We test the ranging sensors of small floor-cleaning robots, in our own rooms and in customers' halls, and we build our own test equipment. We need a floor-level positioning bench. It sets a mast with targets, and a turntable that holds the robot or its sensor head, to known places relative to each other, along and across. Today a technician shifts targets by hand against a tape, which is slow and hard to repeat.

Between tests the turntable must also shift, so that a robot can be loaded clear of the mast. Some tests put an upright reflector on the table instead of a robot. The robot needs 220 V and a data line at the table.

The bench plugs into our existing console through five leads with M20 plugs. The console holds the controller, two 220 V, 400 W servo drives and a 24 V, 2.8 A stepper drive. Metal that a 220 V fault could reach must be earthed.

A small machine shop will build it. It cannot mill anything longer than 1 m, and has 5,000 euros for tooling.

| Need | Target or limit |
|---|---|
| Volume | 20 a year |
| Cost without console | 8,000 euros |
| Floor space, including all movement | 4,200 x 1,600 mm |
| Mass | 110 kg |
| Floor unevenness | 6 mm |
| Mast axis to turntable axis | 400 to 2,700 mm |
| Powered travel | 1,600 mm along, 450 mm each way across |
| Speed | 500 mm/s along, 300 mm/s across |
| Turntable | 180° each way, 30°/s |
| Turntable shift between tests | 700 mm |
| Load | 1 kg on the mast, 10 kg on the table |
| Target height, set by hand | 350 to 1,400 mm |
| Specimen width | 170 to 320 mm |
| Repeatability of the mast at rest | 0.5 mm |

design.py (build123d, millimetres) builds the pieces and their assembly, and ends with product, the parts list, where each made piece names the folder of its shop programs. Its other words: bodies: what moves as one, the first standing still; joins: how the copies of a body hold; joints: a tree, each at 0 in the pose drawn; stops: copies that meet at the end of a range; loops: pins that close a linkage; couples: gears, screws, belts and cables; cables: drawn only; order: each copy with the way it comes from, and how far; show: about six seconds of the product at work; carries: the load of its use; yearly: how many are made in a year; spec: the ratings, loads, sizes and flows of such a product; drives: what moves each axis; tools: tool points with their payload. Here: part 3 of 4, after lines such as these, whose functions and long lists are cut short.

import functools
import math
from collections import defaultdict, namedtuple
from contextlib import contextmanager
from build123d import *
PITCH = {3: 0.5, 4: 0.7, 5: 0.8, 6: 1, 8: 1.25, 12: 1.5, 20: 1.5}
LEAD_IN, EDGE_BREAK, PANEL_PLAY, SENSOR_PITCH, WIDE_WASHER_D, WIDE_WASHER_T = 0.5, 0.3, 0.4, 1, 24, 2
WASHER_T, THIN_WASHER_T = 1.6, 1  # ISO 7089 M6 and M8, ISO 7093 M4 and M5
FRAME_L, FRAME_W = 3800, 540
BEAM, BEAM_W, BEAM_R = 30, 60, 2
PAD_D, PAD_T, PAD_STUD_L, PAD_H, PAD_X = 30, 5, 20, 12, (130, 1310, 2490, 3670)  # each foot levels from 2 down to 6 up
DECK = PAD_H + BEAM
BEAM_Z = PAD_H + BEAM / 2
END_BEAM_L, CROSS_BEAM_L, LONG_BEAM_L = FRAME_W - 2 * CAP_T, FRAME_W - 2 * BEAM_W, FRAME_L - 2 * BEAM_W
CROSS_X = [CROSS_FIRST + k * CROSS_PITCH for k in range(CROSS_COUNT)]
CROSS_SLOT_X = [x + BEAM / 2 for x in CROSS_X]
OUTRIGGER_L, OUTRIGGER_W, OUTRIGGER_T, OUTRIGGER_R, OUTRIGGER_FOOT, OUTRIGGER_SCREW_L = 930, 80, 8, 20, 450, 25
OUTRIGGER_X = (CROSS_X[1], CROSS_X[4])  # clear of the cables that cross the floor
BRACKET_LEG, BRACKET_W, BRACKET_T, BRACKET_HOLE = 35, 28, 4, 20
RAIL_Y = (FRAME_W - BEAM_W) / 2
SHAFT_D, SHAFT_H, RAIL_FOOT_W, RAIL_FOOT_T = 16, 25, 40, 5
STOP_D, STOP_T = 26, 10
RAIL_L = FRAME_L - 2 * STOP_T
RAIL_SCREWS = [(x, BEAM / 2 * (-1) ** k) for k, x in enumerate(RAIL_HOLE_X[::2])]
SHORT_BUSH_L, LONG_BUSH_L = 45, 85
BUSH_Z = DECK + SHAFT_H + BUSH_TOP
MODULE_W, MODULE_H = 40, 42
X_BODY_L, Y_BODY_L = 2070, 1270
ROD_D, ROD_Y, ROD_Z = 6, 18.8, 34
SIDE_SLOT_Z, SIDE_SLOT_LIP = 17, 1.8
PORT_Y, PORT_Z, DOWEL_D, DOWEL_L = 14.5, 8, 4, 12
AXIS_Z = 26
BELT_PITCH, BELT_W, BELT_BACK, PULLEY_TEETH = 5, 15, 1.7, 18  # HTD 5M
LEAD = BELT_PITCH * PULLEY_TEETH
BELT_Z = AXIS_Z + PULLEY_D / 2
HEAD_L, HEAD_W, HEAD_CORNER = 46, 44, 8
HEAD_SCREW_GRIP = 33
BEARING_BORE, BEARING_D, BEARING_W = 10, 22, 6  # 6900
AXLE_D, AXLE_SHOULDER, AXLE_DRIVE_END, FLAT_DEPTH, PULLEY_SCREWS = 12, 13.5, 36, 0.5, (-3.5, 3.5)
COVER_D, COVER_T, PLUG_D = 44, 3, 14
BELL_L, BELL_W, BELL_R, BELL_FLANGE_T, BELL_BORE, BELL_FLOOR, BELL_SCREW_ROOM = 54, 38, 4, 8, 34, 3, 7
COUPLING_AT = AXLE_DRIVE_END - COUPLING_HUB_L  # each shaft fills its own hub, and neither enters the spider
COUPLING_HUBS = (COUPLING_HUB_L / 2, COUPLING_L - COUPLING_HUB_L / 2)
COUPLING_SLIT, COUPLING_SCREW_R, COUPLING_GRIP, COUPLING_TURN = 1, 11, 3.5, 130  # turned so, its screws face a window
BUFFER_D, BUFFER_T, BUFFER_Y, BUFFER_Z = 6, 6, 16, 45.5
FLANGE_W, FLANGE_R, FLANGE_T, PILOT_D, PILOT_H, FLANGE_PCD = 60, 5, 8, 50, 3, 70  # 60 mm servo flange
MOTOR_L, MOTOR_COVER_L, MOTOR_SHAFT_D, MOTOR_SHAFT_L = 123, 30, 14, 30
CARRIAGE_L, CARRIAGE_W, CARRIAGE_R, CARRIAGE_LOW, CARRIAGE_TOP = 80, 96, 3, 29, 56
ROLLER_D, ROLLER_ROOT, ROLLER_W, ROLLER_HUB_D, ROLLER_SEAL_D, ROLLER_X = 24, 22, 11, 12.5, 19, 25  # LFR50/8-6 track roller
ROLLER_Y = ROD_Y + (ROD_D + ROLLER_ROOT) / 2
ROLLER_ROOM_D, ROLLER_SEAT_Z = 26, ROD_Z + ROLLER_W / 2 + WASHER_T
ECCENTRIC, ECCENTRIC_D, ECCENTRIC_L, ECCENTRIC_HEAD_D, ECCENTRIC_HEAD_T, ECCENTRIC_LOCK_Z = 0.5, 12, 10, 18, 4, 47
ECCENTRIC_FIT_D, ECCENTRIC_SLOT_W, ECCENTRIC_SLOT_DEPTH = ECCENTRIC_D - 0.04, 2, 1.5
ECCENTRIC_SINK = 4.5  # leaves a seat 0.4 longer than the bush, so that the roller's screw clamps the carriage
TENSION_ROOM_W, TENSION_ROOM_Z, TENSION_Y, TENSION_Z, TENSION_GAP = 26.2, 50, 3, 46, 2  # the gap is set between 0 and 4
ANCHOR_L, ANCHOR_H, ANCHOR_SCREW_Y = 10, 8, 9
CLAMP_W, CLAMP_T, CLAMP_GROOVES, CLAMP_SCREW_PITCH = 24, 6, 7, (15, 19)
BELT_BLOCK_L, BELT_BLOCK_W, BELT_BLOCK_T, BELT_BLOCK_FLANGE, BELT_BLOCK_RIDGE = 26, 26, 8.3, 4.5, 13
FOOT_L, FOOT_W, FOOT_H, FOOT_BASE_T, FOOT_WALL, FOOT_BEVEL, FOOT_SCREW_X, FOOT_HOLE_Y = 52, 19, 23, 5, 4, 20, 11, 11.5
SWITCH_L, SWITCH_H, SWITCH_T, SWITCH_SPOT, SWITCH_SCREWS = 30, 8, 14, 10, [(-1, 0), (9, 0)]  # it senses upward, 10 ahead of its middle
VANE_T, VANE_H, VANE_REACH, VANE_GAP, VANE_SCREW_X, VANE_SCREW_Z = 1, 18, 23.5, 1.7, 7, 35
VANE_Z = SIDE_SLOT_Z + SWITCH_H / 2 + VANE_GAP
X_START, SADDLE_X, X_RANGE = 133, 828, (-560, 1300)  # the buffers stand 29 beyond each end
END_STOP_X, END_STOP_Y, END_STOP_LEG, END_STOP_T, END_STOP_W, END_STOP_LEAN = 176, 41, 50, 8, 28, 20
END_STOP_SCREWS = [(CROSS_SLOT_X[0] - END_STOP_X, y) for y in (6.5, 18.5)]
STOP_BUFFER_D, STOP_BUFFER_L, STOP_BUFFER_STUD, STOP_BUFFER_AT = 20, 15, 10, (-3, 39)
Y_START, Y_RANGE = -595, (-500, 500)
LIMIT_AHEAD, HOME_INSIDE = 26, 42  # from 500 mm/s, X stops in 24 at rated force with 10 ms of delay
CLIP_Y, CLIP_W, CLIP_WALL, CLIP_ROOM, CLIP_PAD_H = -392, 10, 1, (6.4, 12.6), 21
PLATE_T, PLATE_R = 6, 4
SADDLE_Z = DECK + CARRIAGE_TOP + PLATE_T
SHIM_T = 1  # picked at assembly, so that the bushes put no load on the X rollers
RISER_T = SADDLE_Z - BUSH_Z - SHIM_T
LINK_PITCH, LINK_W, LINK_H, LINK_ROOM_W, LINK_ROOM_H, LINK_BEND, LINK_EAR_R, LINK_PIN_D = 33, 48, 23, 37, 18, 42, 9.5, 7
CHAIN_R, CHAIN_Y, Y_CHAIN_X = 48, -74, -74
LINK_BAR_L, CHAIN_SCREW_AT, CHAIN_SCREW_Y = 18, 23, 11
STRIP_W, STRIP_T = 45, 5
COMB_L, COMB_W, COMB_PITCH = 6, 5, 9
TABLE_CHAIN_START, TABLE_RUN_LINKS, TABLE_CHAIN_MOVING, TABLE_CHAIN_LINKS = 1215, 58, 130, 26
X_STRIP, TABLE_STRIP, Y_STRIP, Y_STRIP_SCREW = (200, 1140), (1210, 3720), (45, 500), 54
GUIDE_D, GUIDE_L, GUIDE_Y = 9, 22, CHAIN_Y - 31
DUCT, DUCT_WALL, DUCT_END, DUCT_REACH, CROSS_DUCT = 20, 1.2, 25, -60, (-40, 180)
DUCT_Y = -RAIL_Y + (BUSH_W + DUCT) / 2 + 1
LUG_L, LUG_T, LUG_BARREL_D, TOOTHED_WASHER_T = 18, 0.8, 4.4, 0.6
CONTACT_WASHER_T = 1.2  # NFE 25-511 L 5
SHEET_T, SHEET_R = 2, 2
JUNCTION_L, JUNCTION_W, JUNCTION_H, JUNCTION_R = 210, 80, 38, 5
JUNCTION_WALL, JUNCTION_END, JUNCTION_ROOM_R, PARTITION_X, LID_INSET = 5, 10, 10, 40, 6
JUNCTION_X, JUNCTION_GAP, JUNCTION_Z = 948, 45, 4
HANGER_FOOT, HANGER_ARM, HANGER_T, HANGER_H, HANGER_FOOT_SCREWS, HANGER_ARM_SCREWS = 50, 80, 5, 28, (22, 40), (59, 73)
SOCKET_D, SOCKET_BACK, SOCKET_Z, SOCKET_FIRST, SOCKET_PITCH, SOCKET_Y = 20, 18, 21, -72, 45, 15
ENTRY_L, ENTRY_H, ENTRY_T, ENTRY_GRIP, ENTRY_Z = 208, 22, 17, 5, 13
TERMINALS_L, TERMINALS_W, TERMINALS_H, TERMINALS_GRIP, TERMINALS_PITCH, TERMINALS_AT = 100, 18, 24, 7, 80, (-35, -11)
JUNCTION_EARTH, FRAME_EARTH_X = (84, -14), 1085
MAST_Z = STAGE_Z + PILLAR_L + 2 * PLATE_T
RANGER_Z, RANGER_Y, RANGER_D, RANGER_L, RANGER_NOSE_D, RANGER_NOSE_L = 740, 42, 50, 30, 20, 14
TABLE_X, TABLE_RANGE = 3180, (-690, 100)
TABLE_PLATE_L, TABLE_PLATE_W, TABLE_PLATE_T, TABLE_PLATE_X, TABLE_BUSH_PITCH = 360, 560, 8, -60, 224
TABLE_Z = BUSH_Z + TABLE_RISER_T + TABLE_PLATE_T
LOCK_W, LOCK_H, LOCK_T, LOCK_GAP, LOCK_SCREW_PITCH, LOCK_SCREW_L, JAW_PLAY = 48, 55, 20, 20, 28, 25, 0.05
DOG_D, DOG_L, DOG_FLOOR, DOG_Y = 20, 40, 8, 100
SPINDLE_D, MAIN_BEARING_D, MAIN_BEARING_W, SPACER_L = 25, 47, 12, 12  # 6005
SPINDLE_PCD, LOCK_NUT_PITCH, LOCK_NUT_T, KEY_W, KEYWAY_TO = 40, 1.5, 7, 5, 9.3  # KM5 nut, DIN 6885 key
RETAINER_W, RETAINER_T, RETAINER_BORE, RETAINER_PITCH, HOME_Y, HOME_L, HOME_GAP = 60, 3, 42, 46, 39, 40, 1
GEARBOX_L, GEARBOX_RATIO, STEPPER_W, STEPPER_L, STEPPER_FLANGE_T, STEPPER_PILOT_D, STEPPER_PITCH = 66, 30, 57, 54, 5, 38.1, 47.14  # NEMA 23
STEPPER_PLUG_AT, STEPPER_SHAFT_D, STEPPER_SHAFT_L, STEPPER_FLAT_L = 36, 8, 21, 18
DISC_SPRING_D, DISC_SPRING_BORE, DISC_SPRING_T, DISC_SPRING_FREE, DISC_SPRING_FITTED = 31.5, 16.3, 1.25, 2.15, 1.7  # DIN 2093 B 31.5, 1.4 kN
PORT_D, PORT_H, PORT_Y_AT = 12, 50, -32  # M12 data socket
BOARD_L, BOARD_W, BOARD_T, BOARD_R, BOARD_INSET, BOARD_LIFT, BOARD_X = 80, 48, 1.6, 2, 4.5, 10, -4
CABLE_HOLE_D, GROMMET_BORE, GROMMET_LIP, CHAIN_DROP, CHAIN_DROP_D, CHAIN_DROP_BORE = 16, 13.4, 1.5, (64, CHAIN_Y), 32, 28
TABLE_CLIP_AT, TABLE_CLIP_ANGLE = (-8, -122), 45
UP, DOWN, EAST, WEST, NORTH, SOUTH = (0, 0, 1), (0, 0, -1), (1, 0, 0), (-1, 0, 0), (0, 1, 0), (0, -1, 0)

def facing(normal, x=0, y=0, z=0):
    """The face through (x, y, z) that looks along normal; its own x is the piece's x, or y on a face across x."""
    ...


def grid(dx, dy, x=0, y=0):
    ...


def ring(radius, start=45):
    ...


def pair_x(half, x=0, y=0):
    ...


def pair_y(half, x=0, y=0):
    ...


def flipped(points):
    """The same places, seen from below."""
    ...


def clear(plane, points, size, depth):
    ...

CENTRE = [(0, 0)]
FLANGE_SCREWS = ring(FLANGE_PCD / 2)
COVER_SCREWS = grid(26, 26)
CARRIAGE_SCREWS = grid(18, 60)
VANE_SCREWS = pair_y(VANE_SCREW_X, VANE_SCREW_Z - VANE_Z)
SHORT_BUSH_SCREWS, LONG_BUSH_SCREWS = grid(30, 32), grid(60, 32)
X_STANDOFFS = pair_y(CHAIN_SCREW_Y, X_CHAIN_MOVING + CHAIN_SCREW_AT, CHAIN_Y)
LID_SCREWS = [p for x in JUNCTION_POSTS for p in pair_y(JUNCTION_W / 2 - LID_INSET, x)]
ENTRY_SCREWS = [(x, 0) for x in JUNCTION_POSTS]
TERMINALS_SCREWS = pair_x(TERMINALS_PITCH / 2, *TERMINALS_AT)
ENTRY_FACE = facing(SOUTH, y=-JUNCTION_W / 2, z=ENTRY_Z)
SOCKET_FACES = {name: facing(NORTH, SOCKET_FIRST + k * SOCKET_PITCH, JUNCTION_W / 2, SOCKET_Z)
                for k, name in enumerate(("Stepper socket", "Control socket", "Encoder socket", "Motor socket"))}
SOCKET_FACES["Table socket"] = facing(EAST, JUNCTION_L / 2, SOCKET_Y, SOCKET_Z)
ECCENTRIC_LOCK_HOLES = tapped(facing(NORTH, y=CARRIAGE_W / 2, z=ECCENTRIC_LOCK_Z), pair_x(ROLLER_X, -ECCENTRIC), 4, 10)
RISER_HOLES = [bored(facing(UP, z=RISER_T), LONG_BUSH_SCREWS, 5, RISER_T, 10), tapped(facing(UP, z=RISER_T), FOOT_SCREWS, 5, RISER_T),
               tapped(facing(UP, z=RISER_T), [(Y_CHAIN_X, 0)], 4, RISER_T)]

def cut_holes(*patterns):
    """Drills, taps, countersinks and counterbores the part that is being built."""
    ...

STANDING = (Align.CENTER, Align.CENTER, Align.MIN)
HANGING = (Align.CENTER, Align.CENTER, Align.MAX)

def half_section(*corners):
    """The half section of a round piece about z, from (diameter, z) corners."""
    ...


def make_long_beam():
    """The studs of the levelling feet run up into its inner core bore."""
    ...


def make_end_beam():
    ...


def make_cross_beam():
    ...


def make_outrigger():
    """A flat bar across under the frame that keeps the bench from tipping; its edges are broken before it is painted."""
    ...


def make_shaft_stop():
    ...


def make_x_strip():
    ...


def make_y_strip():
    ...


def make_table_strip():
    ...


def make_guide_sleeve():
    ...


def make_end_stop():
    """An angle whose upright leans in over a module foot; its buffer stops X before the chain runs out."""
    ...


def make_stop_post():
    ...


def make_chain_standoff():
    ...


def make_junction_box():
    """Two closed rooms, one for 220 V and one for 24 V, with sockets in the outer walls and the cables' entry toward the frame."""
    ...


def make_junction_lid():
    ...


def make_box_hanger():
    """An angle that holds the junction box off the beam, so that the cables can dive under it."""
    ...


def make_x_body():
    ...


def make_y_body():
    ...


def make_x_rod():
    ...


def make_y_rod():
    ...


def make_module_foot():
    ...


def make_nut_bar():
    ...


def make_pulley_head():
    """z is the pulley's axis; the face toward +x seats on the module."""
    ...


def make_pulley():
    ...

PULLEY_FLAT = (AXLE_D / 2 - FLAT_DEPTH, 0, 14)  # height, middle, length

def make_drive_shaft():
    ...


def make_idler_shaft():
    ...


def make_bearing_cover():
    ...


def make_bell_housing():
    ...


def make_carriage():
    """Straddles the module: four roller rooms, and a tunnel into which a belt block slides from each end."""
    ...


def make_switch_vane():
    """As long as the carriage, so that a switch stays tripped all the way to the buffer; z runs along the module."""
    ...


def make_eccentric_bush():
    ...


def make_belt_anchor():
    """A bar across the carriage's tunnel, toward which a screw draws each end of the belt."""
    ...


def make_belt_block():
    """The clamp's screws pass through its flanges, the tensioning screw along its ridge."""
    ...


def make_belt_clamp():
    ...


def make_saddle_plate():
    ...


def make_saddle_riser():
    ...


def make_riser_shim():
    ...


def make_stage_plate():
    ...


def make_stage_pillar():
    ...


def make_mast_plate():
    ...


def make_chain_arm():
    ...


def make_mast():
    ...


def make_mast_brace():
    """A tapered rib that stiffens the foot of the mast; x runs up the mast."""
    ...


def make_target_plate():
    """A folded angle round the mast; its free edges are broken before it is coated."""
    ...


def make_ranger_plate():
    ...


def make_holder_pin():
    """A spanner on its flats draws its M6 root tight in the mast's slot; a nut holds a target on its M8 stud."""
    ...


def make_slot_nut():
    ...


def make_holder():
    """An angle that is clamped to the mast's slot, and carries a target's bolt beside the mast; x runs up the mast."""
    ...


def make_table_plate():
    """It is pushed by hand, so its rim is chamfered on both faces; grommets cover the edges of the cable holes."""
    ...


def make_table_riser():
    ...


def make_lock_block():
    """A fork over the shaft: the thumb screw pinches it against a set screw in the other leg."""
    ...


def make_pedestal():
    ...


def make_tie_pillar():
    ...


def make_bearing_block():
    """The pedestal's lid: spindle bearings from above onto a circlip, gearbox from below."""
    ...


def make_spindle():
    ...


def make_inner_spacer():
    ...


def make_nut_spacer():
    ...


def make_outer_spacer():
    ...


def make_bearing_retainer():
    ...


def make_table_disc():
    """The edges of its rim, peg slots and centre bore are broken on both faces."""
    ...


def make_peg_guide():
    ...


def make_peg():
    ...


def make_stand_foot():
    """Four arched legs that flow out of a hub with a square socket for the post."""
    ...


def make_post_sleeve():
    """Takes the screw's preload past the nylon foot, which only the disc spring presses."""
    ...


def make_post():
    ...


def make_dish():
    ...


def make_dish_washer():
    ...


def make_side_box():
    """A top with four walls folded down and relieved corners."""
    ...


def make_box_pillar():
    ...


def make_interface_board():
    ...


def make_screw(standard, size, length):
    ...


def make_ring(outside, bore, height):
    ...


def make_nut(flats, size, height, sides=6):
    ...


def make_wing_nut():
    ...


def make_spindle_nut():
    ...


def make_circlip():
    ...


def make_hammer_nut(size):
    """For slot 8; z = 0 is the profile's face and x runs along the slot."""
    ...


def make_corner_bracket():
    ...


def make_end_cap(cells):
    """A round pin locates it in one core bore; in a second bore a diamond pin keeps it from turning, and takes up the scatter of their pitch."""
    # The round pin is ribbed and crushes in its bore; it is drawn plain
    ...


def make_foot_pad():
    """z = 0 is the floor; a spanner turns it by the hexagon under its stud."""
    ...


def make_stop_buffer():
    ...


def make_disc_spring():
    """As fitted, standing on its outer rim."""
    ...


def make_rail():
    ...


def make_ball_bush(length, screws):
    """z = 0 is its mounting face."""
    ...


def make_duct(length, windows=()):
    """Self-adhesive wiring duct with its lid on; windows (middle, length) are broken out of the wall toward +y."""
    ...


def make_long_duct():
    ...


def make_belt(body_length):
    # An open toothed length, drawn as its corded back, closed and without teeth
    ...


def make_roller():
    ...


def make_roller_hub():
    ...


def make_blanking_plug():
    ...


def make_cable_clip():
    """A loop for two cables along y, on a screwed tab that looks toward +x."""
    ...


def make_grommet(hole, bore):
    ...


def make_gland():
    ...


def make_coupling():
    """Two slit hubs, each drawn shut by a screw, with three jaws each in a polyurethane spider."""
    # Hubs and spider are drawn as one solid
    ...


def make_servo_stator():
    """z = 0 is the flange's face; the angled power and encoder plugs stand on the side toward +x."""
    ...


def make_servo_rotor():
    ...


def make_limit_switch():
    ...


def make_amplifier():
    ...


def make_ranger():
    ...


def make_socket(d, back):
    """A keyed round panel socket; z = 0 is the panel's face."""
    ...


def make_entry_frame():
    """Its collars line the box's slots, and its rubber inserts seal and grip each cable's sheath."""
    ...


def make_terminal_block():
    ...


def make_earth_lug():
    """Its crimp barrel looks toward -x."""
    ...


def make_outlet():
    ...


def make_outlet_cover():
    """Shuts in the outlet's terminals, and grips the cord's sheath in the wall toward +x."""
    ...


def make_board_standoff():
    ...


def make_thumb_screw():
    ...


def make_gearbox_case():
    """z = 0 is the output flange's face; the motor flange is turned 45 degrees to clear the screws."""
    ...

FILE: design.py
def make_gearbox_output():
    with BuildPart() as part:
        d, tip = MOTOR_SHAFT_D - 0.02, PILOT_H + MOTOR_SHAFT_L
        revolve(half_section((0, tip), (d - 1, tip), (d, tip - 0.5), (d, -10.05), (40, -10.05), (40, -36), (0, -36)), Axis.Z)
        with Locations((0, 0, tip - 2)):
            Box(KEYWAY_TO - 0.3, KEY_W - 0.02, 20, align=(Align.MIN, Align.CENTER, Align.MAX))
    return part.part


def make_gearbox_input():
    """Its D-shaped bore takes the motor's shaft."""
    with BuildPart() as part:
        revolve(half_section((0, -36.1), (40, -36.1), (40, -42.15), (18, -42.15), (18, 4 - GEARBOX_L), (0, 4 - GEARBOX_L)), Axis.Z)
        with BuildSketch(Plane.XY.offset(-GEARBOX_L)):
            Circle(STEPPER_SHAFT_D / 2)
            split(bisect_by=Plane.YZ.offset(STEPPER_SHAFT_D / 2 - FLAT_DEPTH), keep=Keep.BOTTOM)
        extrude(amount=STEPPER_SHAFT_L + 1, mode=Mode.SUBTRACT)
    return part.part


def make_stepper_stator():
    """z = 0 is the flange's face; its plug looks down the side toward +x."""
    with BuildPart() as part:
        with BuildSketch():
            RectangleRounded(STEPPER_W, STEPPER_W, FLANGE_R)
        extrude(amount=-STEPPER_L)
        with Locations(*[(x, y, -STEPPER_FLANGE_T) for x, y in grid(STEPPER_W, STEPPER_W)]):
            Box(19, 19, STEPPER_L, align=HANGING, mode=Mode.SUBTRACT)
        Cylinder(STEPPER_PILOT_D / 2 - 0.02, 1.6, align=STANDING)
        with Locations((STEPPER_W / 2, 0, -STEPPER_PLUG_AT)):
            Box(14, 14, 12, align=(Align.MIN, Align.CENTER, Align.MIN))
        revolve(half_section((0, 2), (8.1, 2), (8.1, -8), (30.2, -8), (30.2, -46), (0, -46)), Axis.Z, mode=Mode.SUBTRACT)
        cut_holes(clear(facing(UP), grid(STEPPER_PITCH, STEPPER_PITCH), 4, STEPPER_FLANGE_T))
    return part.part


def make_stepper_rotor():
    with BuildPart() as part:
        revolve(half_section((0, STEPPER_SHAFT_L), (STEPPER_SHAFT_D, STEPPER_SHAFT_L), (STEPPER_SHAFT_D, -8.1), (30, -8.1), (30, -45.9), (0, -45.9)), Axis.Z)
        with Locations((STEPPER_SHAFT_D / 2, 0, STEPPER_SHAFT_L)):
            Box(2 * FLAT_DEPTH, STEPPER_SHAFT_D, STEPPER_FLAT_L, align=HANGING, mode=Mode.SUBTRACT)
    return part.part


def make_chain(links=1, eye=True, pin=True):
    """Drag chain links along x, from the eye at 0 to the pin; they bend toward +z. An end link has a floor with screw holes and a tie comb."""
    length, half, play = links * LINK_PITCH, LINK_H / 2, 0.1
    notch = half * math.tan(math.radians(LINK_BEND / 2))
    cheek, bar = (LINK_W - LINK_ROOM_W) / 2, (LINK_H - LINK_ROOM_H) / 2
    with BuildPart() as part:
        with BuildSketch(Plane.XZ.offset(LINK_ROOM_W / 2)):
            with Locations((length / 2, 0)):
                Rectangle(length - 2 * play, LINK_H)
            with Locations(*[(k * LINK_PITCH, 0) for k in range(not eye, links + pin)]):
                Polygon((-play, 0), (play, 0), (notch + play, half), (-notch - play, half), align=None, mode=Mode.SUBTRACT)
            with Locations(*[(0, 0)] * eye, *[(length, 0)] * pin):
                Circle(LINK_EAR_R + 2 * play, mode=Mode.SUBTRACT)
        extrude(amount=cheek)
        for x, inward, face in [(0, 1, LINK_W / 2 - cheek / 2 + play)] * eye + [(length, -1, LINK_ROOM_W / 2)] * pin:
            with BuildSketch(Plane.XZ.offset(face)):
                with Locations((x, 0)):
                    Circle(LINK_EAR_R)
                with Locations((x + inward * LINK_EAR_R, 0)):
                    Rectangle(LINK_EAR_R, 1.7 * LINK_EAR_R)
                Circle(LINK_PIN_D / 2 + play, mode=Mode.SUBTRACT)
            extrude(amount=cheek / 2 - play)
        if pin:
            with BuildSketch(Plane.XZ.offset(LINK_ROOM_W / 2)):
                with Locations((length, 0)):
                    Circle(LINK_PIN_D / 2)
            extrude(amount=cheek)
        mirror(about=Plane.XZ)
        with Locations(*[((k + 0.5) * LINK_PITCH, 0, side * (half - bar / 2)) for k in range(not (eye and pin), links) for side in (-1, 1)]):
            if links > 1 or eye and pin:
                Box(LINK_BAR_L, LINK_ROOM_W, bar)
        if not (eye and pin):
            x, side = (CHAIN_SCREW_AT, 1) if eye else (LINK_PITCH - CHAIN_SCREW_AT, -1)
            with Locations((x, 0, side * (half - bar / 2))):
                Box(LINK_BAR_L, LINK_ROOM_W, bar)
            with Locations((x + side * (LINK_BAR_L + COMB_L) / 2, 0, side * (half - bar / 2))), GridLocations(0, COMB_PITCH, 1, 4):
                Box(COMB_L, COMB_W, bar)
            cut_holes(clear(facing(UP, z=half), pair_y(CHAIN_SCREW_Y, x), 4, LINK_H))
    return part.part


# ---------------------------------------------------------------- parts list

PIECES, MAKERS = {}, {}
PROFILE, ALLOY, SHEET = "aluminium 6063-T6", "aluminium 6061-T6", "aluminium 5052-H32"
SILVER, BRONZE, BLACK, GREY, CREAM = "aluminium", "#8f7358 anodised aluminium", "#1d1d1f anodised aluminium", "#9ba0a1 paint", "#e4e1d3 plastic"


def made(maker, material, finish, **more):
    folder = maker.__name__.removeprefix("make_")
    name = folder.replace("_", " ").capitalize()
    PIECES[name], MAKERS[name] = {"folder": folder, "material": material, "finish": finish, **more}, maker


def bought(name, sold_as, maker, *sizes, **more):
    PIECES[name], MAKERS[name] = {"bought": sold_as, **more}, functools.partial(maker, *sizes)


def thread(d, start, end, male=False, pitch=None):
    """A thread between two points, or between two heights on z."""
    start, end = ((0, 0, p) if isinstance(p, (int, float)) else tuple(p) for p in (start, end))
    return {"male": male, "d": d, "pitch": pitch or PITCH[d], "from": start, "to": end}


def threads(plane, points, d, depth):
    return [thread(d, plane.from_local_coords((x, y, 0)), plane.from_local_coords((x, y, -depth))) for x, y in points]


for maker in (make_long_beam, make_end_beam, make_cross_beam, make_mast, make_post):
    made(maker, PROFILE, SILVER)
for maker in (make_x_body, make_y_body):
    made(maker, PROFILE, BRONZE, set=True)
for maker in (make_x_rod, make_y_rod):
    made(maker, "hardened shaft steel", "steel")
for maker in (make_pulley_head, make_bell_housing, make_bearing_cover, make_carriage, make_chain_arm):
    made(maker, ALLOY, BLACK)

for maker in (make_shaft_stop, make_guide_sleeve, make_chain_standoff, make_pulley, make_belt_block, make_belt_clamp, make_saddle_plate,
              make_saddle_riser, make_stage_plate, make_stage_pillar, make_mast_plate, make_ranger_plate, make_holder, make_post_sleeve,
              make_table_riser, make_lock_block, make_tie_pillar, make_bearing_block, make_bearing_retainer, make_table_disc,
              make_dish_washer, make_box_pillar, make_stop_post, make_end_stop, make_riser_shim, make_x_strip, make_y_strip,
              make_table_strip, make_junction_box, make_junction_lid, make_box_hanger):
    made(maker, ALLOY, SILVER)
for maker in (make_drive_shaft, make_idler_shaft, make_inner_spacer, make_outer_spacer, make_nut_spacer, make_spindle):
    made(maker, "steel C45", "blackened steel")
for maker in (make_target_plate, make_side_box):
    made(maker, SHEET, GREY)
for maker in (make_peg, make_peg_guide):
    made(maker, "acetal (POM)", CREAM)
for maker in (make_slot_nut, make_nut_bar, make_belt_anchor):
    made(maker, "mild steel S235", "blackened steel")
made(make_switch_vane, "steel DC01", "blackened steel")
made(make_holder_pin, "free-cutting steel 11SMnPb30", "zinc steel")
made(make_module_foot, PROFILE, BLACK)
made(make_pedestal, PROFILE, GREY)
made(make_mast_brace, ALLOY, "#e6e8e8 paint")
made(make_eccentric_bush, "brass C360", "brass")
made(make_table_plate, "mild steel S235", "#85888a paint")
made(make_outrigger, "mild steel S235", "#e0b020 paint")
made(make_stand_foot, "PA12", "#d9d7d0 plastic")
made(make_dish, "aluminium 1050-H14", "#8d8a82 anodised aluminium")
made(make_interface_board, "FR4", "green plastic")

STEEL, NYLON = {"material": "steel", "finish": "zinc steel"}, {"material": "PA6", "finish": "black plastic"}
LIGHT_ALLOY, PVC = {"material": "aluminium", "finish": "aluminium"}, {"material": "PVC", "finish": CREAM}
RUBBER = {"material": "rubber", "finish": "black rubber"}
SERVO = "AC servo motor with a 60 mm flange, 400 W, 220 V, 2.8 A, 1.27 N m, with encoder"
STEPPER = "stepper motor NEMA 23, 1 N m, 24 V, 2.8 A"
GEARBOX = "planetary gearbox with a 60 mm flange and NEMA 23 input, 30:1, 20 N m"
ROLLER = "track roller bearing LFR50/8-6, double row, 8 x 24 x 11, groove for a 6 mm rod"
OUTLET = "86-type mains outlet with a closed terminal cover and cord grip, 250 V, 10 A"
CHAIN = "drag chain 18 x 37, R48"
for size in (4, 5, 6):
    bought(f"Hammer nut M{size}", f"hammer nut M{size}, slot 8", make_hammer_nut, size, threads=[thread(size, -0.8, -7)], **STEEL)
bought("Square nut", "square nut DIN 557 M4", make_nut, 7, 4, 3.2, 4, threads=[thread(4, 0, 3.2)], **STEEL)
bought("Panel nut M20", "panel nut M20 x 1.5", make_nut, 24, SOCKET_D, 4, threads=[thread(SOCKET_D, 0, 4, pitch=1.5)], **STEEL)
bought("Panel nut M12", "ISO4035 M12x1", make_nut, 18, PORT_D, 6)
bought("Sensor nut", "ISO4035 M8x1", make_nut, 13, 8, 4)
bought("Nut M5", "ISO4032 M5", make_nut, 8, 5, 4.7)
bought("Nut M6", "ISO4032 M6", make_nut, 10, 6, 5.2)
bought("Lock nut M6", "ISO4035 M6", make_nut, 10, 6, 3)
bought("Nut M8", "ISO4032 M8", make_nut, 13, 8, 6.8)
bought("Wing nut", "DIN315 M8", make_wing_nut)
bought("Spindle nut", "bearing lock nut KM5, M25 x 1.5, self-locking", make_spindle_nut, threads=[thread(SPINDLE_D, 0, LOCK_NUT_T, pitch=LOCK_NUT_PITCH)], **STEEL)
bought("Wide washer M4", "wide washer ISO 7093, 4.3 x 12 x 1", make_ring, 12, 4.3, THIN_WASHER_T, **STEEL)
bought("Wide washer M5", "wide washer ISO 7093, 5.3 x 15 x 1", make_ring, 15, 5.3, THIN_WASHER_T, **STEEL)
bought("Wide washer M8", "wide washer ISO 7093, 8.4 x 24 x 2", make_ring, WIDE_WASHER_D, 8.4, WIDE_WASHER_T, **STEEL)
bought("Toothed washer", "toothed lock washer DIN 6798 A 5.3", make_ring, 10, 5.3, TOOTHED_WASHER_T, **STEEL)
bought("Contact washer", "toothed earthing contact washer NFE 25-511 L, 5.1 x 16 x 1.2", make_ring, 16, 5.1, CONTACT_WASHER_T, **STEEL)
bought("Earth lug", "crimp ring lug DIN 46234, 5 x 2.5", make_earth_lug, material="copper", finish="zinc steel")
bought("Washer M6", "ISO7089 M6", make_ring, 12, 6.4, WASHER_T)
bought("Washer M8", "ISO7089 M8", make_ring, 16, 8.4, WASHER_T)
bought("Disc spring", f"disc spring DIN 2093 B 31.5, free height {DISC_SPRING_FREE}", make_disc_spring, material="spring steel", finish="blackened steel")
bought("Circlip", "internal circlip DIN 472 47 x 1.75", make_circlip, material="spring steel", finish="blackened steel", flexible=True)
bought("Dowel", "ISO2338 4x12", make_ring, DOWEL_D, 0, DOWEL_L)
bought("Pulley bearing inner", "BEARING 6900", make_ring, 13.8, BEARING_BORE, BEARING_W)
bought("Pulley bearing outer", "BEARING 6900", make_ring, BEARING_D, 13.9, BEARING_W)
bought("Spindle bearing inner", "BEARING 6005", make_ring, 32, SPINDLE_D, MAIN_BEARING_W)
bought("Spindle bearing outer", "BEARING 6005", make_ring, MAIN_BEARING_D, 32.1, MAIN_BEARING_W)
bought("Corner bracket", "cast corner bracket 35 x 35 x 28, slot 8", make_corner_bracket, **LIGHT_ALLOY)
bought("Beam cap", "profile end cap 30 x 60", make_end_cap, 2, **NYLON)
bought("Mast cap", "profile end cap 30 x 30", make_end_cap, 1, **NYLON)
bought("Foot pad", "levelling foot 30, M6 x 20", make_foot_pad, threads=[thread(6, PAD_T, PAD_T + PAD_STUD_L, True)], **STEEL)
bought("Side rail", "supported round rail SBR16, 3780 long, ends tapped", make_rail, material="steel", finish="steel", grams=9700,
       threads=[thread(6, (x, 0, SHAFT_H), (abs(x - 14), 0, SHAFT_H)) for x in (0, RAIL_L)])
bought("Long bush", "open linear ball bush SBR16LUU", make_ball_bush, LONG_BUSH_L, LONG_BUSH_SCREWS, grams=300, threads=threads(facing(UP), LONG_BUSH_SCREWS, 5, 12), **LIGHT_ALLOY)
bought("Short bush", "open linear ball bush SBR16UU", make_ball_bush, SHORT_BUSH_L, SHORT_BUSH_SCREWS, grams=150, threads=threads(facing(UP), SHORT_BUSH_SCREWS, 5, 12), **LIGHT_ALLOY)
bought("Long duct", "self-adhesive wiring duct 20 x 20, 3750 long", make_long_duct, **PVC)
bought("End duct", "self-adhesive wiring duct 20 x 20, 136 long", make_duct, DUCT_REACH - DUCT_Y - DUCT / 2, **PVC)
bought("Cross duct", "self-adhesive wiring duct 20 x 20, 220 long", make_duct, CROSS_DUCT[1] - CROSS_DUCT[0], **PVC)
bought("X belt", "timing belt HTD 5M-15, steel cords, 4310 long", make_belt, X_BODY_L, material="TPU", finish="black rubber", grams=260)
bought("Y belt", "timing belt HTD 5M-15, steel cords, 2715 long", make_belt, Y_BODY_L, material="TPU", finish="black rubber", grams=170)
bought("Roller", ROLLER, make_roller, **STEEL)
bought("Roller hub", ROLLER, make_roller_hub, **STEEL)
bought("Blanking plug", "blanking plug 14", make_blanking_plug, material="LDPE", finish="#1f8f80 plastic")
bought("Cable clip", "screw-on cable clamp for two 6 mm cables", make_cable_clip, material="PA6", finish="white plastic")
bought("Grommet", "rubber grommet for a 16 mm hole in 8 mm plate", make_grommet, CABLE_HOLE_D, GROMMET_BORE, **RUBBER)
bought("Wide grommet", "rubber grommet for a 32 mm hole in 8 mm plate", make_grommet, CHAIN_DROP_D, CHAIN_DROP_BORE, **RUBBER)
bought("Stop buffer", "rubber buffer 20 x 15, 55 Shore A, with a steel stud M6 x 10", make_stop_buffer, threads=[thread(6, 0, -STOP_BUFFER_STUD, True)], **RUBBER)
bought("Buffer", "self-adhesive polyurethane buffer 6 x 6", make_ring, BUFFER_D, 0, BUFFER_T, material="TPU", finish="#4aa3e6 plastic")
bought("Coupling", "backlash-free jaw coupling 30 x 30 with clamp hubs, bores 10 and 14, 7 N m rated", make_coupling,
       threads=[t for z in COUPLING_HUBS for t in threads(facing(NORTH, COUPLING_SCREW_R, -COUPLING_SLIT / 2, z), CENTRE, 4, 8)], **LIGHT_ALLOY)
bought("Servo stator", SERVO, make_servo_stator, material="aluminium", finish="#262626 paint", grams=1000)
bought("Servo rotor", SERVO, make_servo_rotor, material="steel", finish="steel", grams=400)
bought("Stepper stator", STEPPER, make_stepper_stator, material="steel", finish="#262626 paint", grams=500)
bought("Stepper rotor", STEPPER, make_stepper_rotor, material="steel", finish="steel", grams=200)
bought("Gearbox case", GEARBOX, make_gearbox_case, grams=650, threads=threads(facing(DOWN, z=-GEARBOX_L), ring(STEPPER_PITCH / math.sqrt(2), 0), 4, 10), **STEEL)
bought("Gearbox output", GEARBOX, make_gearbox_output, grams=300, **STEEL)
bought("Gearbox input", GEARBOX, make_gearbox_input, grams=90, **STEEL)
bought("Limit switch", "flat inductive proximity switch 30 x 14 x 8, 24 V, 10 mA, 4 mm, normally closed", make_limit_switch, grams=20, **NYLON)
bought("Home sensor", "inductive proximity sensor M8 x 1, 24 V, 10 mA, 2 mm", make_ring, 8, 0, HOME_L, grams=20, threads=[thread(8, HOME_L, 0, True, SENSOR_PITCH)], **STEEL)
bought("Ranger", "laser range sensor head 50, M20 nose, 24 V, 2 W", make_ranger, material="aluminium", finish="#4a4744 paint", grams=120,
       threads=[thread(RANGER_NOSE_D, 0, -RANGER_NOSE_L, True, 1.5)])
bought("Amplifier", "range sensor amplifier, 24 V, 1 W", make_amplifier, grams=45, **NYLON)
SOCKETS = {"Control socket": "signal socket M20, 15 pins, 30 V, 2 A", "Encoder socket": "signal socket M20, 9 pins, 30 V, 2 A",
           "Stepper socket": "panel socket M20, 4 pins, 30 V, 5 A", "Motor socket": "power inlet socket M20, 7 pins, 250 V, 10 A",
           "Table socket": "power inlet socket M20, 3 pins, 250 V, 10 A"}
for socket, sold_as in SOCKETS.items():
    bought(socket, sold_as, make_socket, SOCKET_D, SOCKET_BACK, grams=45, threads=[thread(SOCKET_D, 0, -12, True)], **NYLON)
bought("Gland", "GLAND M12", make_gland)
bought("Entry frame", "multiple cable gland: split entry frame with 16 strain relief inserts", make_entry_frame, **NYLON)
bought("Terminal block", "three-level terminal block, 18 ways, with 24 V and 0 V rails, 60 V, 10 A", make_terminal_block, material="PA6", finish="green plastic")
bought("Data socket", "round panel connector M12, 4 poles, 30 V, 2 A", make_socket, PORT_D, PORT_D, grams=15, threads=[thread(PORT_D, 0, -PORT_D, True, 1)], **STEEL)
bought("Outlet", OUTLET, make_outlet, material="PC V0", finish="#c9c9c4 plastic", grams=80)
bought("Outlet cover", OUTLET, make_outlet_cover, material="PC V0", finish="#c9c9c4 plastic")
bought("Board standoff", "hexagon standoff M3 x 10, male and female", make_board_standoff, material="brass", finish="brass",
       threads=[thread(3, 0, -6, True), thread(3, BOARD_LIFT, BOARD_LIFT - 7)])
bought("Thumb screw", "knurled thumb screw DIN 653 M6 x 25, brass", make_thumb_screw, material="brass", finish="brass", threads=[thread(6, 0, -LOCK_SCREW_L, True)])
bought("Jaw screw", "brass set screw M6 x 25, flat point", make_screw, "ISO4026", 6, LOCK_SCREW_L, material="brass", finish="brass",
       threads=[thread(6, 0, -LOCK_SCREW_L, True)])
bought("Chain link", CHAIN + ", link", make_chain, **NYLON)
bought("Chain anchor", CHAIN + ", fixed end", make_chain, 1, False, True, **NYLON)
bought("Chain driver", CHAIN + ", moving end", make_chain, 1, True, False, **NYLON)
bought("Chain run", CHAIN + ", fixed end with the 57 links that never lift", make_chain, TABLE_RUN_LINKS, False, True, **NYLON)  # hinged links, drawn as one solid


# ---------------------------------------------------------------- places, in the order of assembly

PLACES, BODIES, STEPS = defaultdict(list), {"frame": []}, [[]]
JOINS, JOINTS, LINK_JOINTS, COUPLES, LOOPS, STOPS, DRIVES = [], [], [], [], [], [], []
# Set screws, roller screws and the screws of motors and belt ends go in with medium thread locker, which is not listed;
# the outriggers' set screws go in dry, as they are reset on each floor and locked by their nuts
STANDARDS = {"Cap": "ISO4762", "Button": "ISO7380", "Flat": "ISO10642", "Set": "ISO4026"}


def at(normal, x=0, y=0, z=0):
    return facing(normal, x, y, z).location


def spread(place, points):
    return [place * Pos(x, y) for x, y in points]


def point(place, x=0, y=0, z=0):
    return [round(v, 3) for v in (place * Pos(x, y, z)).position]


def heading(place, way):
    return [round(v, 5) + 0.0 for v in (place * Pos(*way)).position - place.position]


def copy(name, body, place):
    PLACES[name].append(place)
    BODIES.setdefault(body, []).append(f"{name}-{len(PLACES[name])}")
    return BODIES[body][-1]


def step(names, way, travel):
    STEPS[-1].append({"put": list(names), "from": way, "travel": travel} if STEPS[-1] else {"put": list(names)})


def put(name, body, *places, way=UP, travel=40):
    """One step: copies that come in along way, which is in their own coordinates."""
    names = [copy(name, body, place) for place in places]
    step(names, heading(places[0], way), travel)
    return names if len(names) > 1 else names[0]


def put_unit(place, *parts, way=UP, travel=40):
    """One step: the fixed and the moving parts of a bought unit, each as (piece, body)."""
    names = [copy(name, body, place) for name, body in parts]
    step(names, heading(place, way), travel)
    return names


def screw(head, size, length, body, *places, travel=None):
    name = f"{head} screw M{size}x{length}"
    bought(name, f"{STANDARDS[head]} M{size}x{length}", make_screw, STANDARDS[head], size, length)
    return put(name, body, *places, travel=travel or length + 1)


def hammer_nuts(size, body, *places):
    """Each drops into its slot and turns a quarter."""
    for place in places:
        name, way = copy(f"Hammer nut M{size}", body, place), heading(place, UP)
        STEPS[-1].append({"put": [name], "turn": {"at": point(place), "axis": way, "angle": 90}, "from": way, "travel": 12})
    return name


@contextmanager
def group(name, way=UP, travel=80):
    """What is built aside and then put in as one."""
    STEPS.append([])
    yield
    steps = STEPS.pop()
    STEPS[-1].append({"group": name, "steps": steps})
    step(["@" + name], list(way), travel)


def joint(name, kind, on, moves, place, axis, **more):
    JOINTS.append({"name": name, "type": kind, "on": on, "moves": moves, "at": point(place), "axis": heading(place, axis), **more})


def build_bracket(x, y, along):
    corner = Plane((x, y, BEAM_Z), x_dir=(along, 0, 0), z_dir=(0, 0, -along * y)).location
    seats = [corner * at(NORTH, BRACKET_HOLE), corner * at(EAST, y=BRACKET_HOLE)]
    hammer_nuts(6, "frame", *seats)
    put("Corner bracket", "frame", corner, way=(0.7071, 0.7071, 0))
    for seat in seats:
        name = screw("Cap", 6, 12, "frame", seat * Pos(Z=BRACKET_T))
        STEPS[-1][-1] = {"put": [name], "path": [heading(seat, (0, 0, BRACKET_LEG)), [0, 0, BRACKET_LEG]]}


def earth_lug(body, seat):
    """A lug on a toothed washer that bites through the coat; gives the place of the screw's head or nut."""
    put("Toothed washer", body, seat, travel=15)
    put("Earth lug", body, seat * Pos(Z=TOOTHED_WASHER_T), travel=15)
    return seat * Pos(Z=TOOTHED_WASHER_T + LUG_T)


def build_frame():
    across, inside = Rot(Z=90), CROSS_BEAM_L / 2
    put("End beam", "frame", Pos(BEAM_W / 2, 0, BEAM_Z) * across)
    put("Long beam", "frame", *[Pos(FRAME_L / 2, 0, BEAM_Z) * Rot(Z=turn) * Pos(Y=-RAIL_Y) for turn in (0, 180)])
    put("End beam", "frame", Pos(FRAME_L - BEAM_W / 2, 0, BEAM_Z) * across)
    put("Cross beam", "frame", *[Pos(x, 0, BEAM_Z) * across for x in CROSS_X])
    for x, along in [(BEAM_W, 1), (CROSS_X[0] + BEAM_W / 2, 1), *[(x - BEAM_W / 2, -1) for x in CROSS_X[1:]], (FRAME_L - BEAM_W, -1)]:
        for y in (-inside, inside):
            build_bracket(x, y, along)
    for k, x in enumerate((BEAM_W / 2, FRAME_L - BEAM_W / 2), 1):
        for way in (SOUTH, NORTH):
            JOINS.append([put("Beam cap", "frame", at(way, x, way[1] * END_BEAM_L / 2, BEAM_Z)), f"End beam-{k}", "press"])
    pads = [at(DOWN, x, side * (RAIL_Y - BEAM / 2), PAD_H) for x in PAD_X for side in (-1, 1)]
    hammer_nuts(6, "frame", *pads)
    for k, pad in enumerate(pads, 1):
        with group(f"foot {k}", DOWN, PAD_STUD_L):
            put("Foot pad", "frame", pad * at(DOWN, z=PAD_H))
            put("Lock nut M6", "frame", pad * Pos(Z=WASHER_T), way=DOWN)
            put("Washer M6", "frame", pad, way=DOWN)

    bars = [Pos(x, 0, PAD_H - OUTRIGGER_T) * across for x in OUTRIGGER_X]
    hammer_nuts(6, "frame", *[at(DOWN, x, y, PAD_H) for x in OUTRIGGER_X for _, y in pair_y(RAIL_Y - BEAM / 2)])
    put("Outrigger", "frame", *bars, way=DOWN)
    screw("Flat", 6, 16, "frame", *[seat for bar in bars for seat in spread(bar * at(DOWN), pair_x(RAIL_Y - BEAM / 2))])
    # Each set screw is turned down to the floor once the bench is level
    screw("Set", 8, OUTRIGGER_SCREW_L, "frame",
          *[seat for bar in bars for seat in spread(bar * Pos(Z=OUTRIGGER_T - PAD_H + OUTRIGGER_SCREW_L), pair_x(OUTRIGGER_FOOT))])
    put("Nut M8", "frame", *[seat for bar in bars for seat in spread(bar * Pos(Z=OUTRIGGER_T), pair_x(OUTRIGGER_FOOT))])

    # The near rail is set straight first; the saddle is then run along it to clock the far rail and the X module before their screws are tightened
    for y in (-RAIL_Y, RAIL_Y):
        rail = Pos(STOP_T, y, DECK)
        hammer_nuts(5, "frame", *spread(rail, RAIL_SCREWS))
        put("Side rail", "frame", rail)
        screw("Cap", 5, 12, "frame", *spread(rail * Pos(Z=RAIL_FOOT_T), RAIL_SCREWS))
        put("Long bush", "saddle", Pos(SADDLE_X, y, BUSH_Z), way=WEST, travel=SADDLE_X + LONG_BUSH_L)
        for x, _ in pair_x(TABLE_BUSH_PITCH / 2, TABLE_X + TABLE_PLATE_X):
            put("Short bush", "table carriage", Pos(x, y, BUSH_Z), way=EAST, travel=FRAME_L - x + SHORT_BUSH_L)
        for end in (rail * at(WEST, z=SHAFT_H), rail * at(EAST, RAIL_L, z=SHAFT_H)):
            put("Shaft stop", "frame", end)
            screw("Flat", 6, 20, "frame", end * Pos(Z=STOP_T))

    seats = [Pos(x, GUIDE_Y, DECK) * across for x in CROSS_SLOT_X[2:5]]
    hammer_nuts(5, "frame", *seats)
    put("Wide washer M5", "frame", *seats)
    put("Guide sleeve", "frame", *[seat * Pos(Z=THIN_WASHER_T) for seat in seats])
    screw("Cap", 5, 30, "frame", *[seat * Pos(Z=THIN_WASHER_T + GUIDE_L) for seat in seats])
    for name, span, slots in (("X strip", X_STRIP, CROSS_SLOT_X[:2]), ("Table strip", TABLE_STRIP, CROSS_SLOT_X[2:])):
        seats = [Pos(x, CHAIN_Y, DECK) * across for x in slots]
        hammer_nuts(4, "frame", *seats)
        put(name, "frame", Pos(span[0], CHAIN_Y, DECK))
        screw("Flat", 4, 12, "frame", *[seat * Pos(Z=STRIP_T) for seat in seats])
    seat = Pos(CROSS_SLOT_X[-1], DOG_Y, DECK) * across
    hammer_nuts(6, "frame", seat)
    put("Stop post", "frame", seat)
    screw("Cap", 6, 16, "frame", seat * Pos(Z=DOG_FLOOR), travel=DOG_L + 10)


JUNCTION = Pos(JUNCTION_X, FRAME_W / 2 + JUNCTION_GAP + JUNCTION_W / 2, JUNCTION_Z)


def build_junction_box():
    hangers = [Pos(JUNCTION_X, FRAME_W / 2, BEAM_Z) * Rot(Y=turn) * Pos(JUNCTION_L / 2) for turn in (0, 180)]
    seats = [hanger * at(NORTH, x) for hanger in hangers for x in HANGER_FOOT_SCREWS]
    stud, entry = at(SOUTH, FRAME_EARTH_X, CROSS_BEAM_L / 2, BEAM_Z), JUNCTION * ENTRY_FACE.location
    hammer_nuts(5, "frame", *seats, stud)
    put("Contact washer", "frame", stud)  # spans the slot, and its teeth bite through the beam's anodising
    screw("Button", 5, 10, "frame", earth_lug("frame", stud * Pos(Z=CONTACT_WASHER_T)))
    with group("junction box", NORTH):
        put("Junction box", "frame", JUNCTION)
        for hanger in hangers:
            put("Box hanger", "frame", hanger, way=EAST)
            screw("Cap", 5, 12, "frame", *[hanger * at(EAST, HANGER_T, y) for y in HANGER_ARM_SCREWS])
        put("Entry frame", "frame", entry)
        screw("Cap", 4, 12, "frame", *spread(entry * Pos(Z=ENTRY_GRIP), ENTRY_SCREWS), travel=30)
        put("Terminal block", "frame", JUNCTION * Pos(*TERMINALS_AT, JUNCTION_WALL))
        screw("Cap", 3, 12, "frame", *spread(JUNCTION * Pos(Z=JUNCTION_WALL + TERMINALS_GRIP), TERMINALS_SCREWS), travel=40)
        screw("Cap", 5, 6, "frame", earth_lug("frame", JUNCTION * Pos(*JUNCTION_EARTH, JUNCTION_WALL)))
    screw("Cap", 5, 12, "frame", *[seat * Pos(Z=HANGER_T) for seat in seats])
    for name, face in SOCKET_FACES.items():
        put(name, "frame", JUNCTION * face.location)
    put("Junction lid", "frame", JUNCTION * Pos(Z=JUNCTION_H))
    screw("Button", 4, 10, "frame", *spread(JUNCTION * Pos(Z=JUNCTION_H + SHEET_T), LID_SCREWS))


def build_end_stop():
    stop = Pos(END_STOP_X, END_STOP_Y, DECK)
    hammer_nuts(5, "frame", *[seat * Rot(Z=90) for seat in spread(stop, END_STOP_SCREWS)])
    put("End stop", "frame", stop)
    screw("Cap", 5, 16, "frame", *spread(stop * Pos(Z=END_STOP_T), END_STOP_SCREWS))
    put("Stop buffer", "frame", stop * at(EAST, END_STOP_T, *STOP_BUFFER_AT))


def build_ducts():
    JOINS.append([put("Long duct", "frame", Pos(DUCT_END, DUCT_Y, DECK)), "Long beam-1", "glue"])
    for k, x in enumerate((DUCT_END + DUCT / 2, FRAME_L - DUCT_END - DUCT / 2), 1):
        JOINS.append([put("End duct", "frame", Pos(x, DUCT_Y + DUCT / 2, DECK) * Rot(Z=90)), f"End beam-{k}", "glue"])
    JOINS.append([put("Cross duct", "frame", Pos(CROSS_X[5], CROSS_DUCT[0], DECK) * Rot(Z=90)), "Cross beam-6", "glue"])


def build_carriage(axis, place, body, rods, sense):
    """sense: -1 where it stands turned about, to bring its vane to the other flank."""
    put("Carriage", body, place)
    put("Eccentric bush", body, *spread(place * Pos(Z=CARRIAGE_TOP - ECCENTRIC_SINK), pair_x(ROLLER_X, -ECCENTRIC, ROLLER_Y)))
    for k, (x, y) in enumerate(grid(2 * ROLLER_X, 2 * ROLLER_Y), 1):
        name, centre = f"{axis} roller {k}", place * at(DOWN, x, y, ROD_Z)
        put("Washer M8", body, place * at(DOWN, x, y, ROLLER_SEAT_Z))
        roller, _ = put_unit(centre, ("Roller", name), ("Roller hub", body))
        screw("Button", 8, 25, body, centre * Pos(Z=ROLLER_W / 2))
        joint(name, "hinge", body, name, centre, UP if sense * y > 0 else DOWN)
        COUPLES.append({"follows": name, "drive": axis, "between": [roller, rods[y > 0]], "friction": True})
    # A driver in its slot turns each eccentric until the play is gone; the set screw holds it so while the roller's screw is drawn tight
    screw("Set", 4, 8, body, *spread(place * at(NORTH, y=ROLLER_Y + ECCENTRIC_FIT_D / 2 + 8, z=ECCENTRIC_LOCK_Z), ECCENTRIC_LOCK_HOLES.points))
    put("Belt anchor", body, place * Pos(Z=TENSION_ROOM_Z - ANCHOR_H), way=DOWN)
    screw("Flat", 4, 12, body, *spread(place * Pos(Z=CARRIAGE_TOP), pair_y(ANCHOR_SCREW_Y)))
    vane = place * Plane((0, -CARRIAGE_W / 2 - VANE_T, VANE_Z), x_dir=UP, z_dir=WEST).location
    put("Switch vane", body, vane, way=SOUTH)
    screw("Button", 4, 8, body, *spread(vane * at(SOUTH), VANE_SCREWS))


def build_belt_end(name, carriage, body):
    """Clamped to the belt in the open channel, pushed into the carriage and drawn up until the belt is stretched 0.1%, about 375 N."""
    place = carriage * Pos((ANCHOR_L + BELT_BLOCK_L) / 2 + TENSION_GAP)
    with group(name, heading(place, EAST), CARRIAGE_L):
        clamp = put("Belt clamp", body, place * Pos(Z=BELT_Z - CLAMP_T))
        put("Belt block", body, place * Pos(Z=BELT_Z + BELT_BACK))
        screw("Cap", 3, 12, body, *spread(place * Pos(Z=BELT_Z + BELT_BACK + BELT_BLOCK_FLANGE), grid(*CLAMP_SCREW_PITCH)))
    screw("Cap", 4, 35, body, place * at(EAST, BELT_BLOCK_L / 2, TENSION_Y, TENSION_Z), travel=CARRIAGE_L)
    return clamp


def build_head(place, body, turning, shaft, covered):
    head = put("Pulley head", body, place)
    pulley = put("Pulley", turning, place, way=EAST)
    shaft = put(shaft, turning, place, travel=60)
    screw("Set", 4, 6, turning, *[place * at(EAST, PULLEY_FLAT[0] + 6, z=z) for z in PULLEY_SCREWS], travel=20)
    for way in (UP, DOWN):
        inner, _ = put_unit(place * at(way, z=way[2] * AXLE_SHOULDER), ("Pulley bearing inner", turning), ("Pulley bearing outer", body))
        JOINS.append([inner, shaft, "press"])
    for way in covered:
        seat = place * at(way, z=way[2] * HEAD_W / 2)
        cover = put("Bearing cover", body, seat)
        screw("Button", 3, 8, body, *spread(seat * Pos(Z=COVER_T), COVER_SCREWS))
        JOINS.append([put("Blanking plug", body, seat * Pos(Z=COVER_T)), cover, "snap"])
    for buffer in put("Buffer", body, *spread(place * at(EAST, HEAD_L / 2, AXIS_Z - BUFFER_Z), pair_y(BUFFER_Y))):
        JOINS.append([buffer, head, "glue"])
    joint(turning, "hinge", body, turning, place, UP)
    return pulley, shaft


def build_servo(place, body, turning, shaft, plugs):
    face, hubs = place * Pos(Z=HEAD_W / 2 + BELL_L), place * Pos(Z=COUPLING_AT) * Rot(Z=COUPLING_TURN)
    put("Bell housing", body, place * Pos(Z=HEAD_W / 2))
    screw("Cap", 3, 8, body, *spread(place * Pos(Z=HEAD_W / 2 + BELL_FLOOR), COVER_SCREWS), travel=BELL_L + 10)
    coupling = put("Coupling", turning, hubs, travel=BELL_L)
    motor = [copy("Servo stator", body, face * Rot(Z=plugs) * Rot(X=180)), copy("Servo rotor", turning, face * Rot(X=180))]
    step(motor, heading(place, UP), 40)
    screw("Cap", 5, 16, body, *spread(face * Pos(Z=FLANGE_T), FLANGE_SCREWS))
    screw("Cap", 4, 10, turning, *[hubs * at(NORTH, COUPLING_SCREW_R, COUPLING_GRIP, z) for z in COUPLING_HUBS], travel=BELL_W)
    JOINS.extend([coupling, gripped, "clamp"] for gripped in (shaft, motor[1]))
    return motor


@contextmanager
def dowelled_head(name, place, body):
    """A head is built aside, pushed onto two dowels and screwed to the module's end."""
    put("Dowel", body, *spread(place * at(WEST, (HEAD_L + DOWEL_L) / 2), pair_y(PORT_Y)))
    with group(name, heading(place, WEST), 20):
        yield
    screw("Cap", 4, 45, body, *spread(place * at(WEST, HEAD_L / 2 - HEAD_SCREW_GRIP, AXIS_Z - PORT_Z), pair_y(PORT_Y)), travel=60)

def flank(place, x, side):
    """On a module's side slot, looking outward."""
    return place * at((0, side, 0), x, side * MODULE_W / 2, SIDE_SLOT_Z)


def switch_places(low_buffer, high_buffer):
    """Limit, home and limit. The vane covers each from its trip point to the buffer, so home has one edge and tells the side."""
    low = low_buffer + LIMIT_AHEAD + SWITCH_SPOT
    return low, low + HOME_INSIDE, high_buffer - LIMIT_AHEAD - SWITCH_SPOT


def screw_clip(body, clip, length, way=WEST):
    """way: the side of its tab from which the clip is screwed on."""
    put("Cable clip", body, clip, way=way, travel=length + 1)
    screw("Button", 4, length, body, clip * at(way, min(way[0], 0) * CLIP_WALL, z=SIDE_SLOT_Z))


def build_module(axis, place, length, carriage_at, travel, speed, feet, switch_at, clips, on, moves, plugs):
    """feet and clips: their places along each flank."""
    letter, on_frame = axis.upper(), on == "frame"
    switch_side = 1 if on_frame else -1
    bases = [place * Pos(x, side * (MODULE_W / 2 + FOOT_HOLE_Y)) * Rot(Z=90) for side in feet for x in feet[side]]
    bars = {side: [flank(place, x, side) for x in feet[side]] for side in feet}
    switches = [flank(place, x, switch_side) * Rot(Z=180 * (x > carriage_at)) for x in switch_at]
    switch_screws = [seat for switch in switches for seat in spread(switch, SWITCH_SCREWS)]
    in_slot = at(DOWN, z=-SIDE_SLOT_LIP)
    joint(axis, "slide", on, moves, place * Pos(carriage_at, 0, ROD_Z), EAST, range=travel)
    drive_end, idle_end = place * at(NORTH, -HEAD_L / 2, z=AXIS_Z), place * Pos(length) * Rot(Z=180) * at(NORTH, -HEAD_L / 2, z=AXIS_Z)
    if on_frame:
        hammer_nuts(5, on, *bases)
    with group(f"{letter} track"):
        body = put(f"{letter} body", on, place)
        rods = [put(f"{letter} rod", on, place * Pos(0, way[1] * ROD_Y, ROD_Z), way=way) for way in (SOUTH, NORTH)]
        JOINS.extend([rod, body, "crimp"] for rod in rods)
        nuts = [copy("Nut bar", on, seat * in_slot) for seats in bars.values() for seat in seats]
        nuts += [copy("Square nut", on, seat * in_slot) for seat in switch_screws + [flank(place, x, side) for side in clips for x in clips[side]]]
        step(nuts, heading(place, WEST), length)
        for side, seats in bars.items():
            put("Module foot", on, *[place * Pos(x) * Rot(Z=90 - 90 * side) * Pos(Y=MODULE_W / 2) for x in feet[side]], way=NORTH)
            screw("Cap", 4, 10, on, *[s for seat in seats for s in spread(seat * Pos(Z=FOOT_WALL), pair_x(FOOT_SCREW_X))])
        with dowelled_head(f"{letter} drive head", drive_end, on):
            pulley, shaft = build_head(drive_end, on, f"{axis} pulley", "Drive shaft", [DOWN])
            motor = build_servo(drive_end, on, f"{axis} pulley", shaft, plugs)
    screw("Cap", 5, 12 if on_frame else 10, on, *[base * Pos(Z=FOOT_BASE_T) for base in bases])
    put("Limit switch", on, *switches)
    screw("Button", 4, 20, on, *[s * Pos(Z=SWITCH_T) for s in switch_screws])
    for side in clips:
        for x in clips[side]:
            screw_clip(on, place * Pos(x, side * MODULE_W / 2) * Rot(Z=-90 * side), 6)
    with group(f"{letter} carriage", heading(place, EAST), length - carriage_at + CARRIAGE_L):
        build_carriage(axis, place * Pos(carriage_at) * Rot(Z=90 + 90 * switch_side), moves, rods[::-switch_side], -switch_side)
    with dowelled_head(f"{letter} idler head", idle_end, on):
        idler, _ = build_head(idle_end, on, f"{axis} idler", "Idler shaft", [UP, DOWN])
    belt = copy(f"{letter} belt", on, place * Pos(length / 2, 0, AXIS_Z))
    STEPS[-1].append({"put": [belt], "in_place": "threaded"})
    clamp, _ = [build_belt_end(f"{letter} belt end {k + 1}", place * Pos(carriage_at) * Rot(Z=180 * k), moves) for k in range(2)]
    COUPLES.append({"follows": f"{axis} pulley", "drive": axis, "ratio": 360 / LEAD, "between": [pulley, clamp], "belt": belt})
    COUPLES.append({"follows": f"{axis} idler", "drive": f"{axis} pulley", "between": [idler, pulley], "belt": belt})
    newtons = 1000 * math.tau / LEAD  # for each N m; the servo gives 1.27 rated and 3.8 peak
    DRIVES.append({"joint": axis, "by": motor, "rated": int(1.27 * newtons), "peak": int(3.8 * newtons), "speed": speed, "brake": False})


SADDLE, MAST, TABLE = Pos(SADDLE_X, 0, SADDLE_Z), Pos(SADDLE_X, 0, MAST_Z), Pos(TABLE_X, 0, TABLE_Z)
X_MODULE, Y_MODULE = Pos(X_START, 0, DECK), SADDLE * Pos(Y=Y_START) * Rot(Z=90)
X_SWITCHES = switch_places(END_STOP_X + END_STOP_T + STOP_BUFFER_L, X_START + X_BODY_L - BUFFER_T)
Y_SWITCHES = switch_places(Y_START + BUFFER_T, Y_START + Y_BODY_L - BUFFER_T)
RISER_CLIP = SADDLE * Plane((Y_CHAIN_X - SIDE_SLOT_Z, -RAIL_Y, -RISER_T - CLIP_WALL), x_dir=DOWN, z_dir=EAST).location
TABLE_CLIP = TABLE * Pos(*TABLE_CLIP_AT, -TABLE_PLATE_T) * Rot(Z=TABLE_CLIP_ANGLE) * Plane((0, -SIDE_SLOT_Z, 0), x_dir=UP, z_dir=NORTH).location


def build_saddle():
    with group("saddle plate"):
        put("Saddle plate", "saddle", SADDLE * Pos(Z=-PLATE_T))
        put("Chain standoff", "saddle", *spread(SADDLE, X_STANDOFFS))
        screw("Button", 4, 16, "saddle", *spread(SADDLE * at(DOWN, z=-PLATE_T), flipped(X_STANDOFFS)))
    screw("Flat", 5, 16, "saddle", *spread(SADDLE, CARRIAGE_SCREWS))
    risers = spread(SADDLE * Pos(Z=-RISER_T), pair_y(RAIL_Y))
    put("Riser shim", "saddle", *[riser * Pos(Z=-SHIM_T) for riser in risers])
    with group("near riser"):
        put("Saddle riser", "saddle", risers[0])
        screw_clip("saddle", RISER_CLIP, 8, EAST)  # holds the Y motor's cables 13 above the shaft
    put("Saddle riser", "saddle", risers[1])
    screw("Cap", 5, 20, "saddle", *[s for riser in risers for s in spread(riser * Pos(Z=RISER_T - RISER_HOLES[0].bore[1]), LONG_BUSH_SCREWS)], travel=30)
    put("Y strip", "saddle", SADDLE * Pos(Y_CHAIN_X, Y_STRIP[0]) * Rot(Z=90))
    screw("Flat", 4, 10, "saddle", *[SADDLE * Pos(Y_CHAIN_X, y, STRIP_T) for y in (Y_STRIP_SCREW, RAIL_Y)])


def mast_face(way, z):
    """On a slot of the mast, looking outward, x upward."""
    return Plane((SADDLE_X + way[0] * BEAM / 2, way[1] * BEAM / 2, z), x_dir=UP, z_dir=way).location
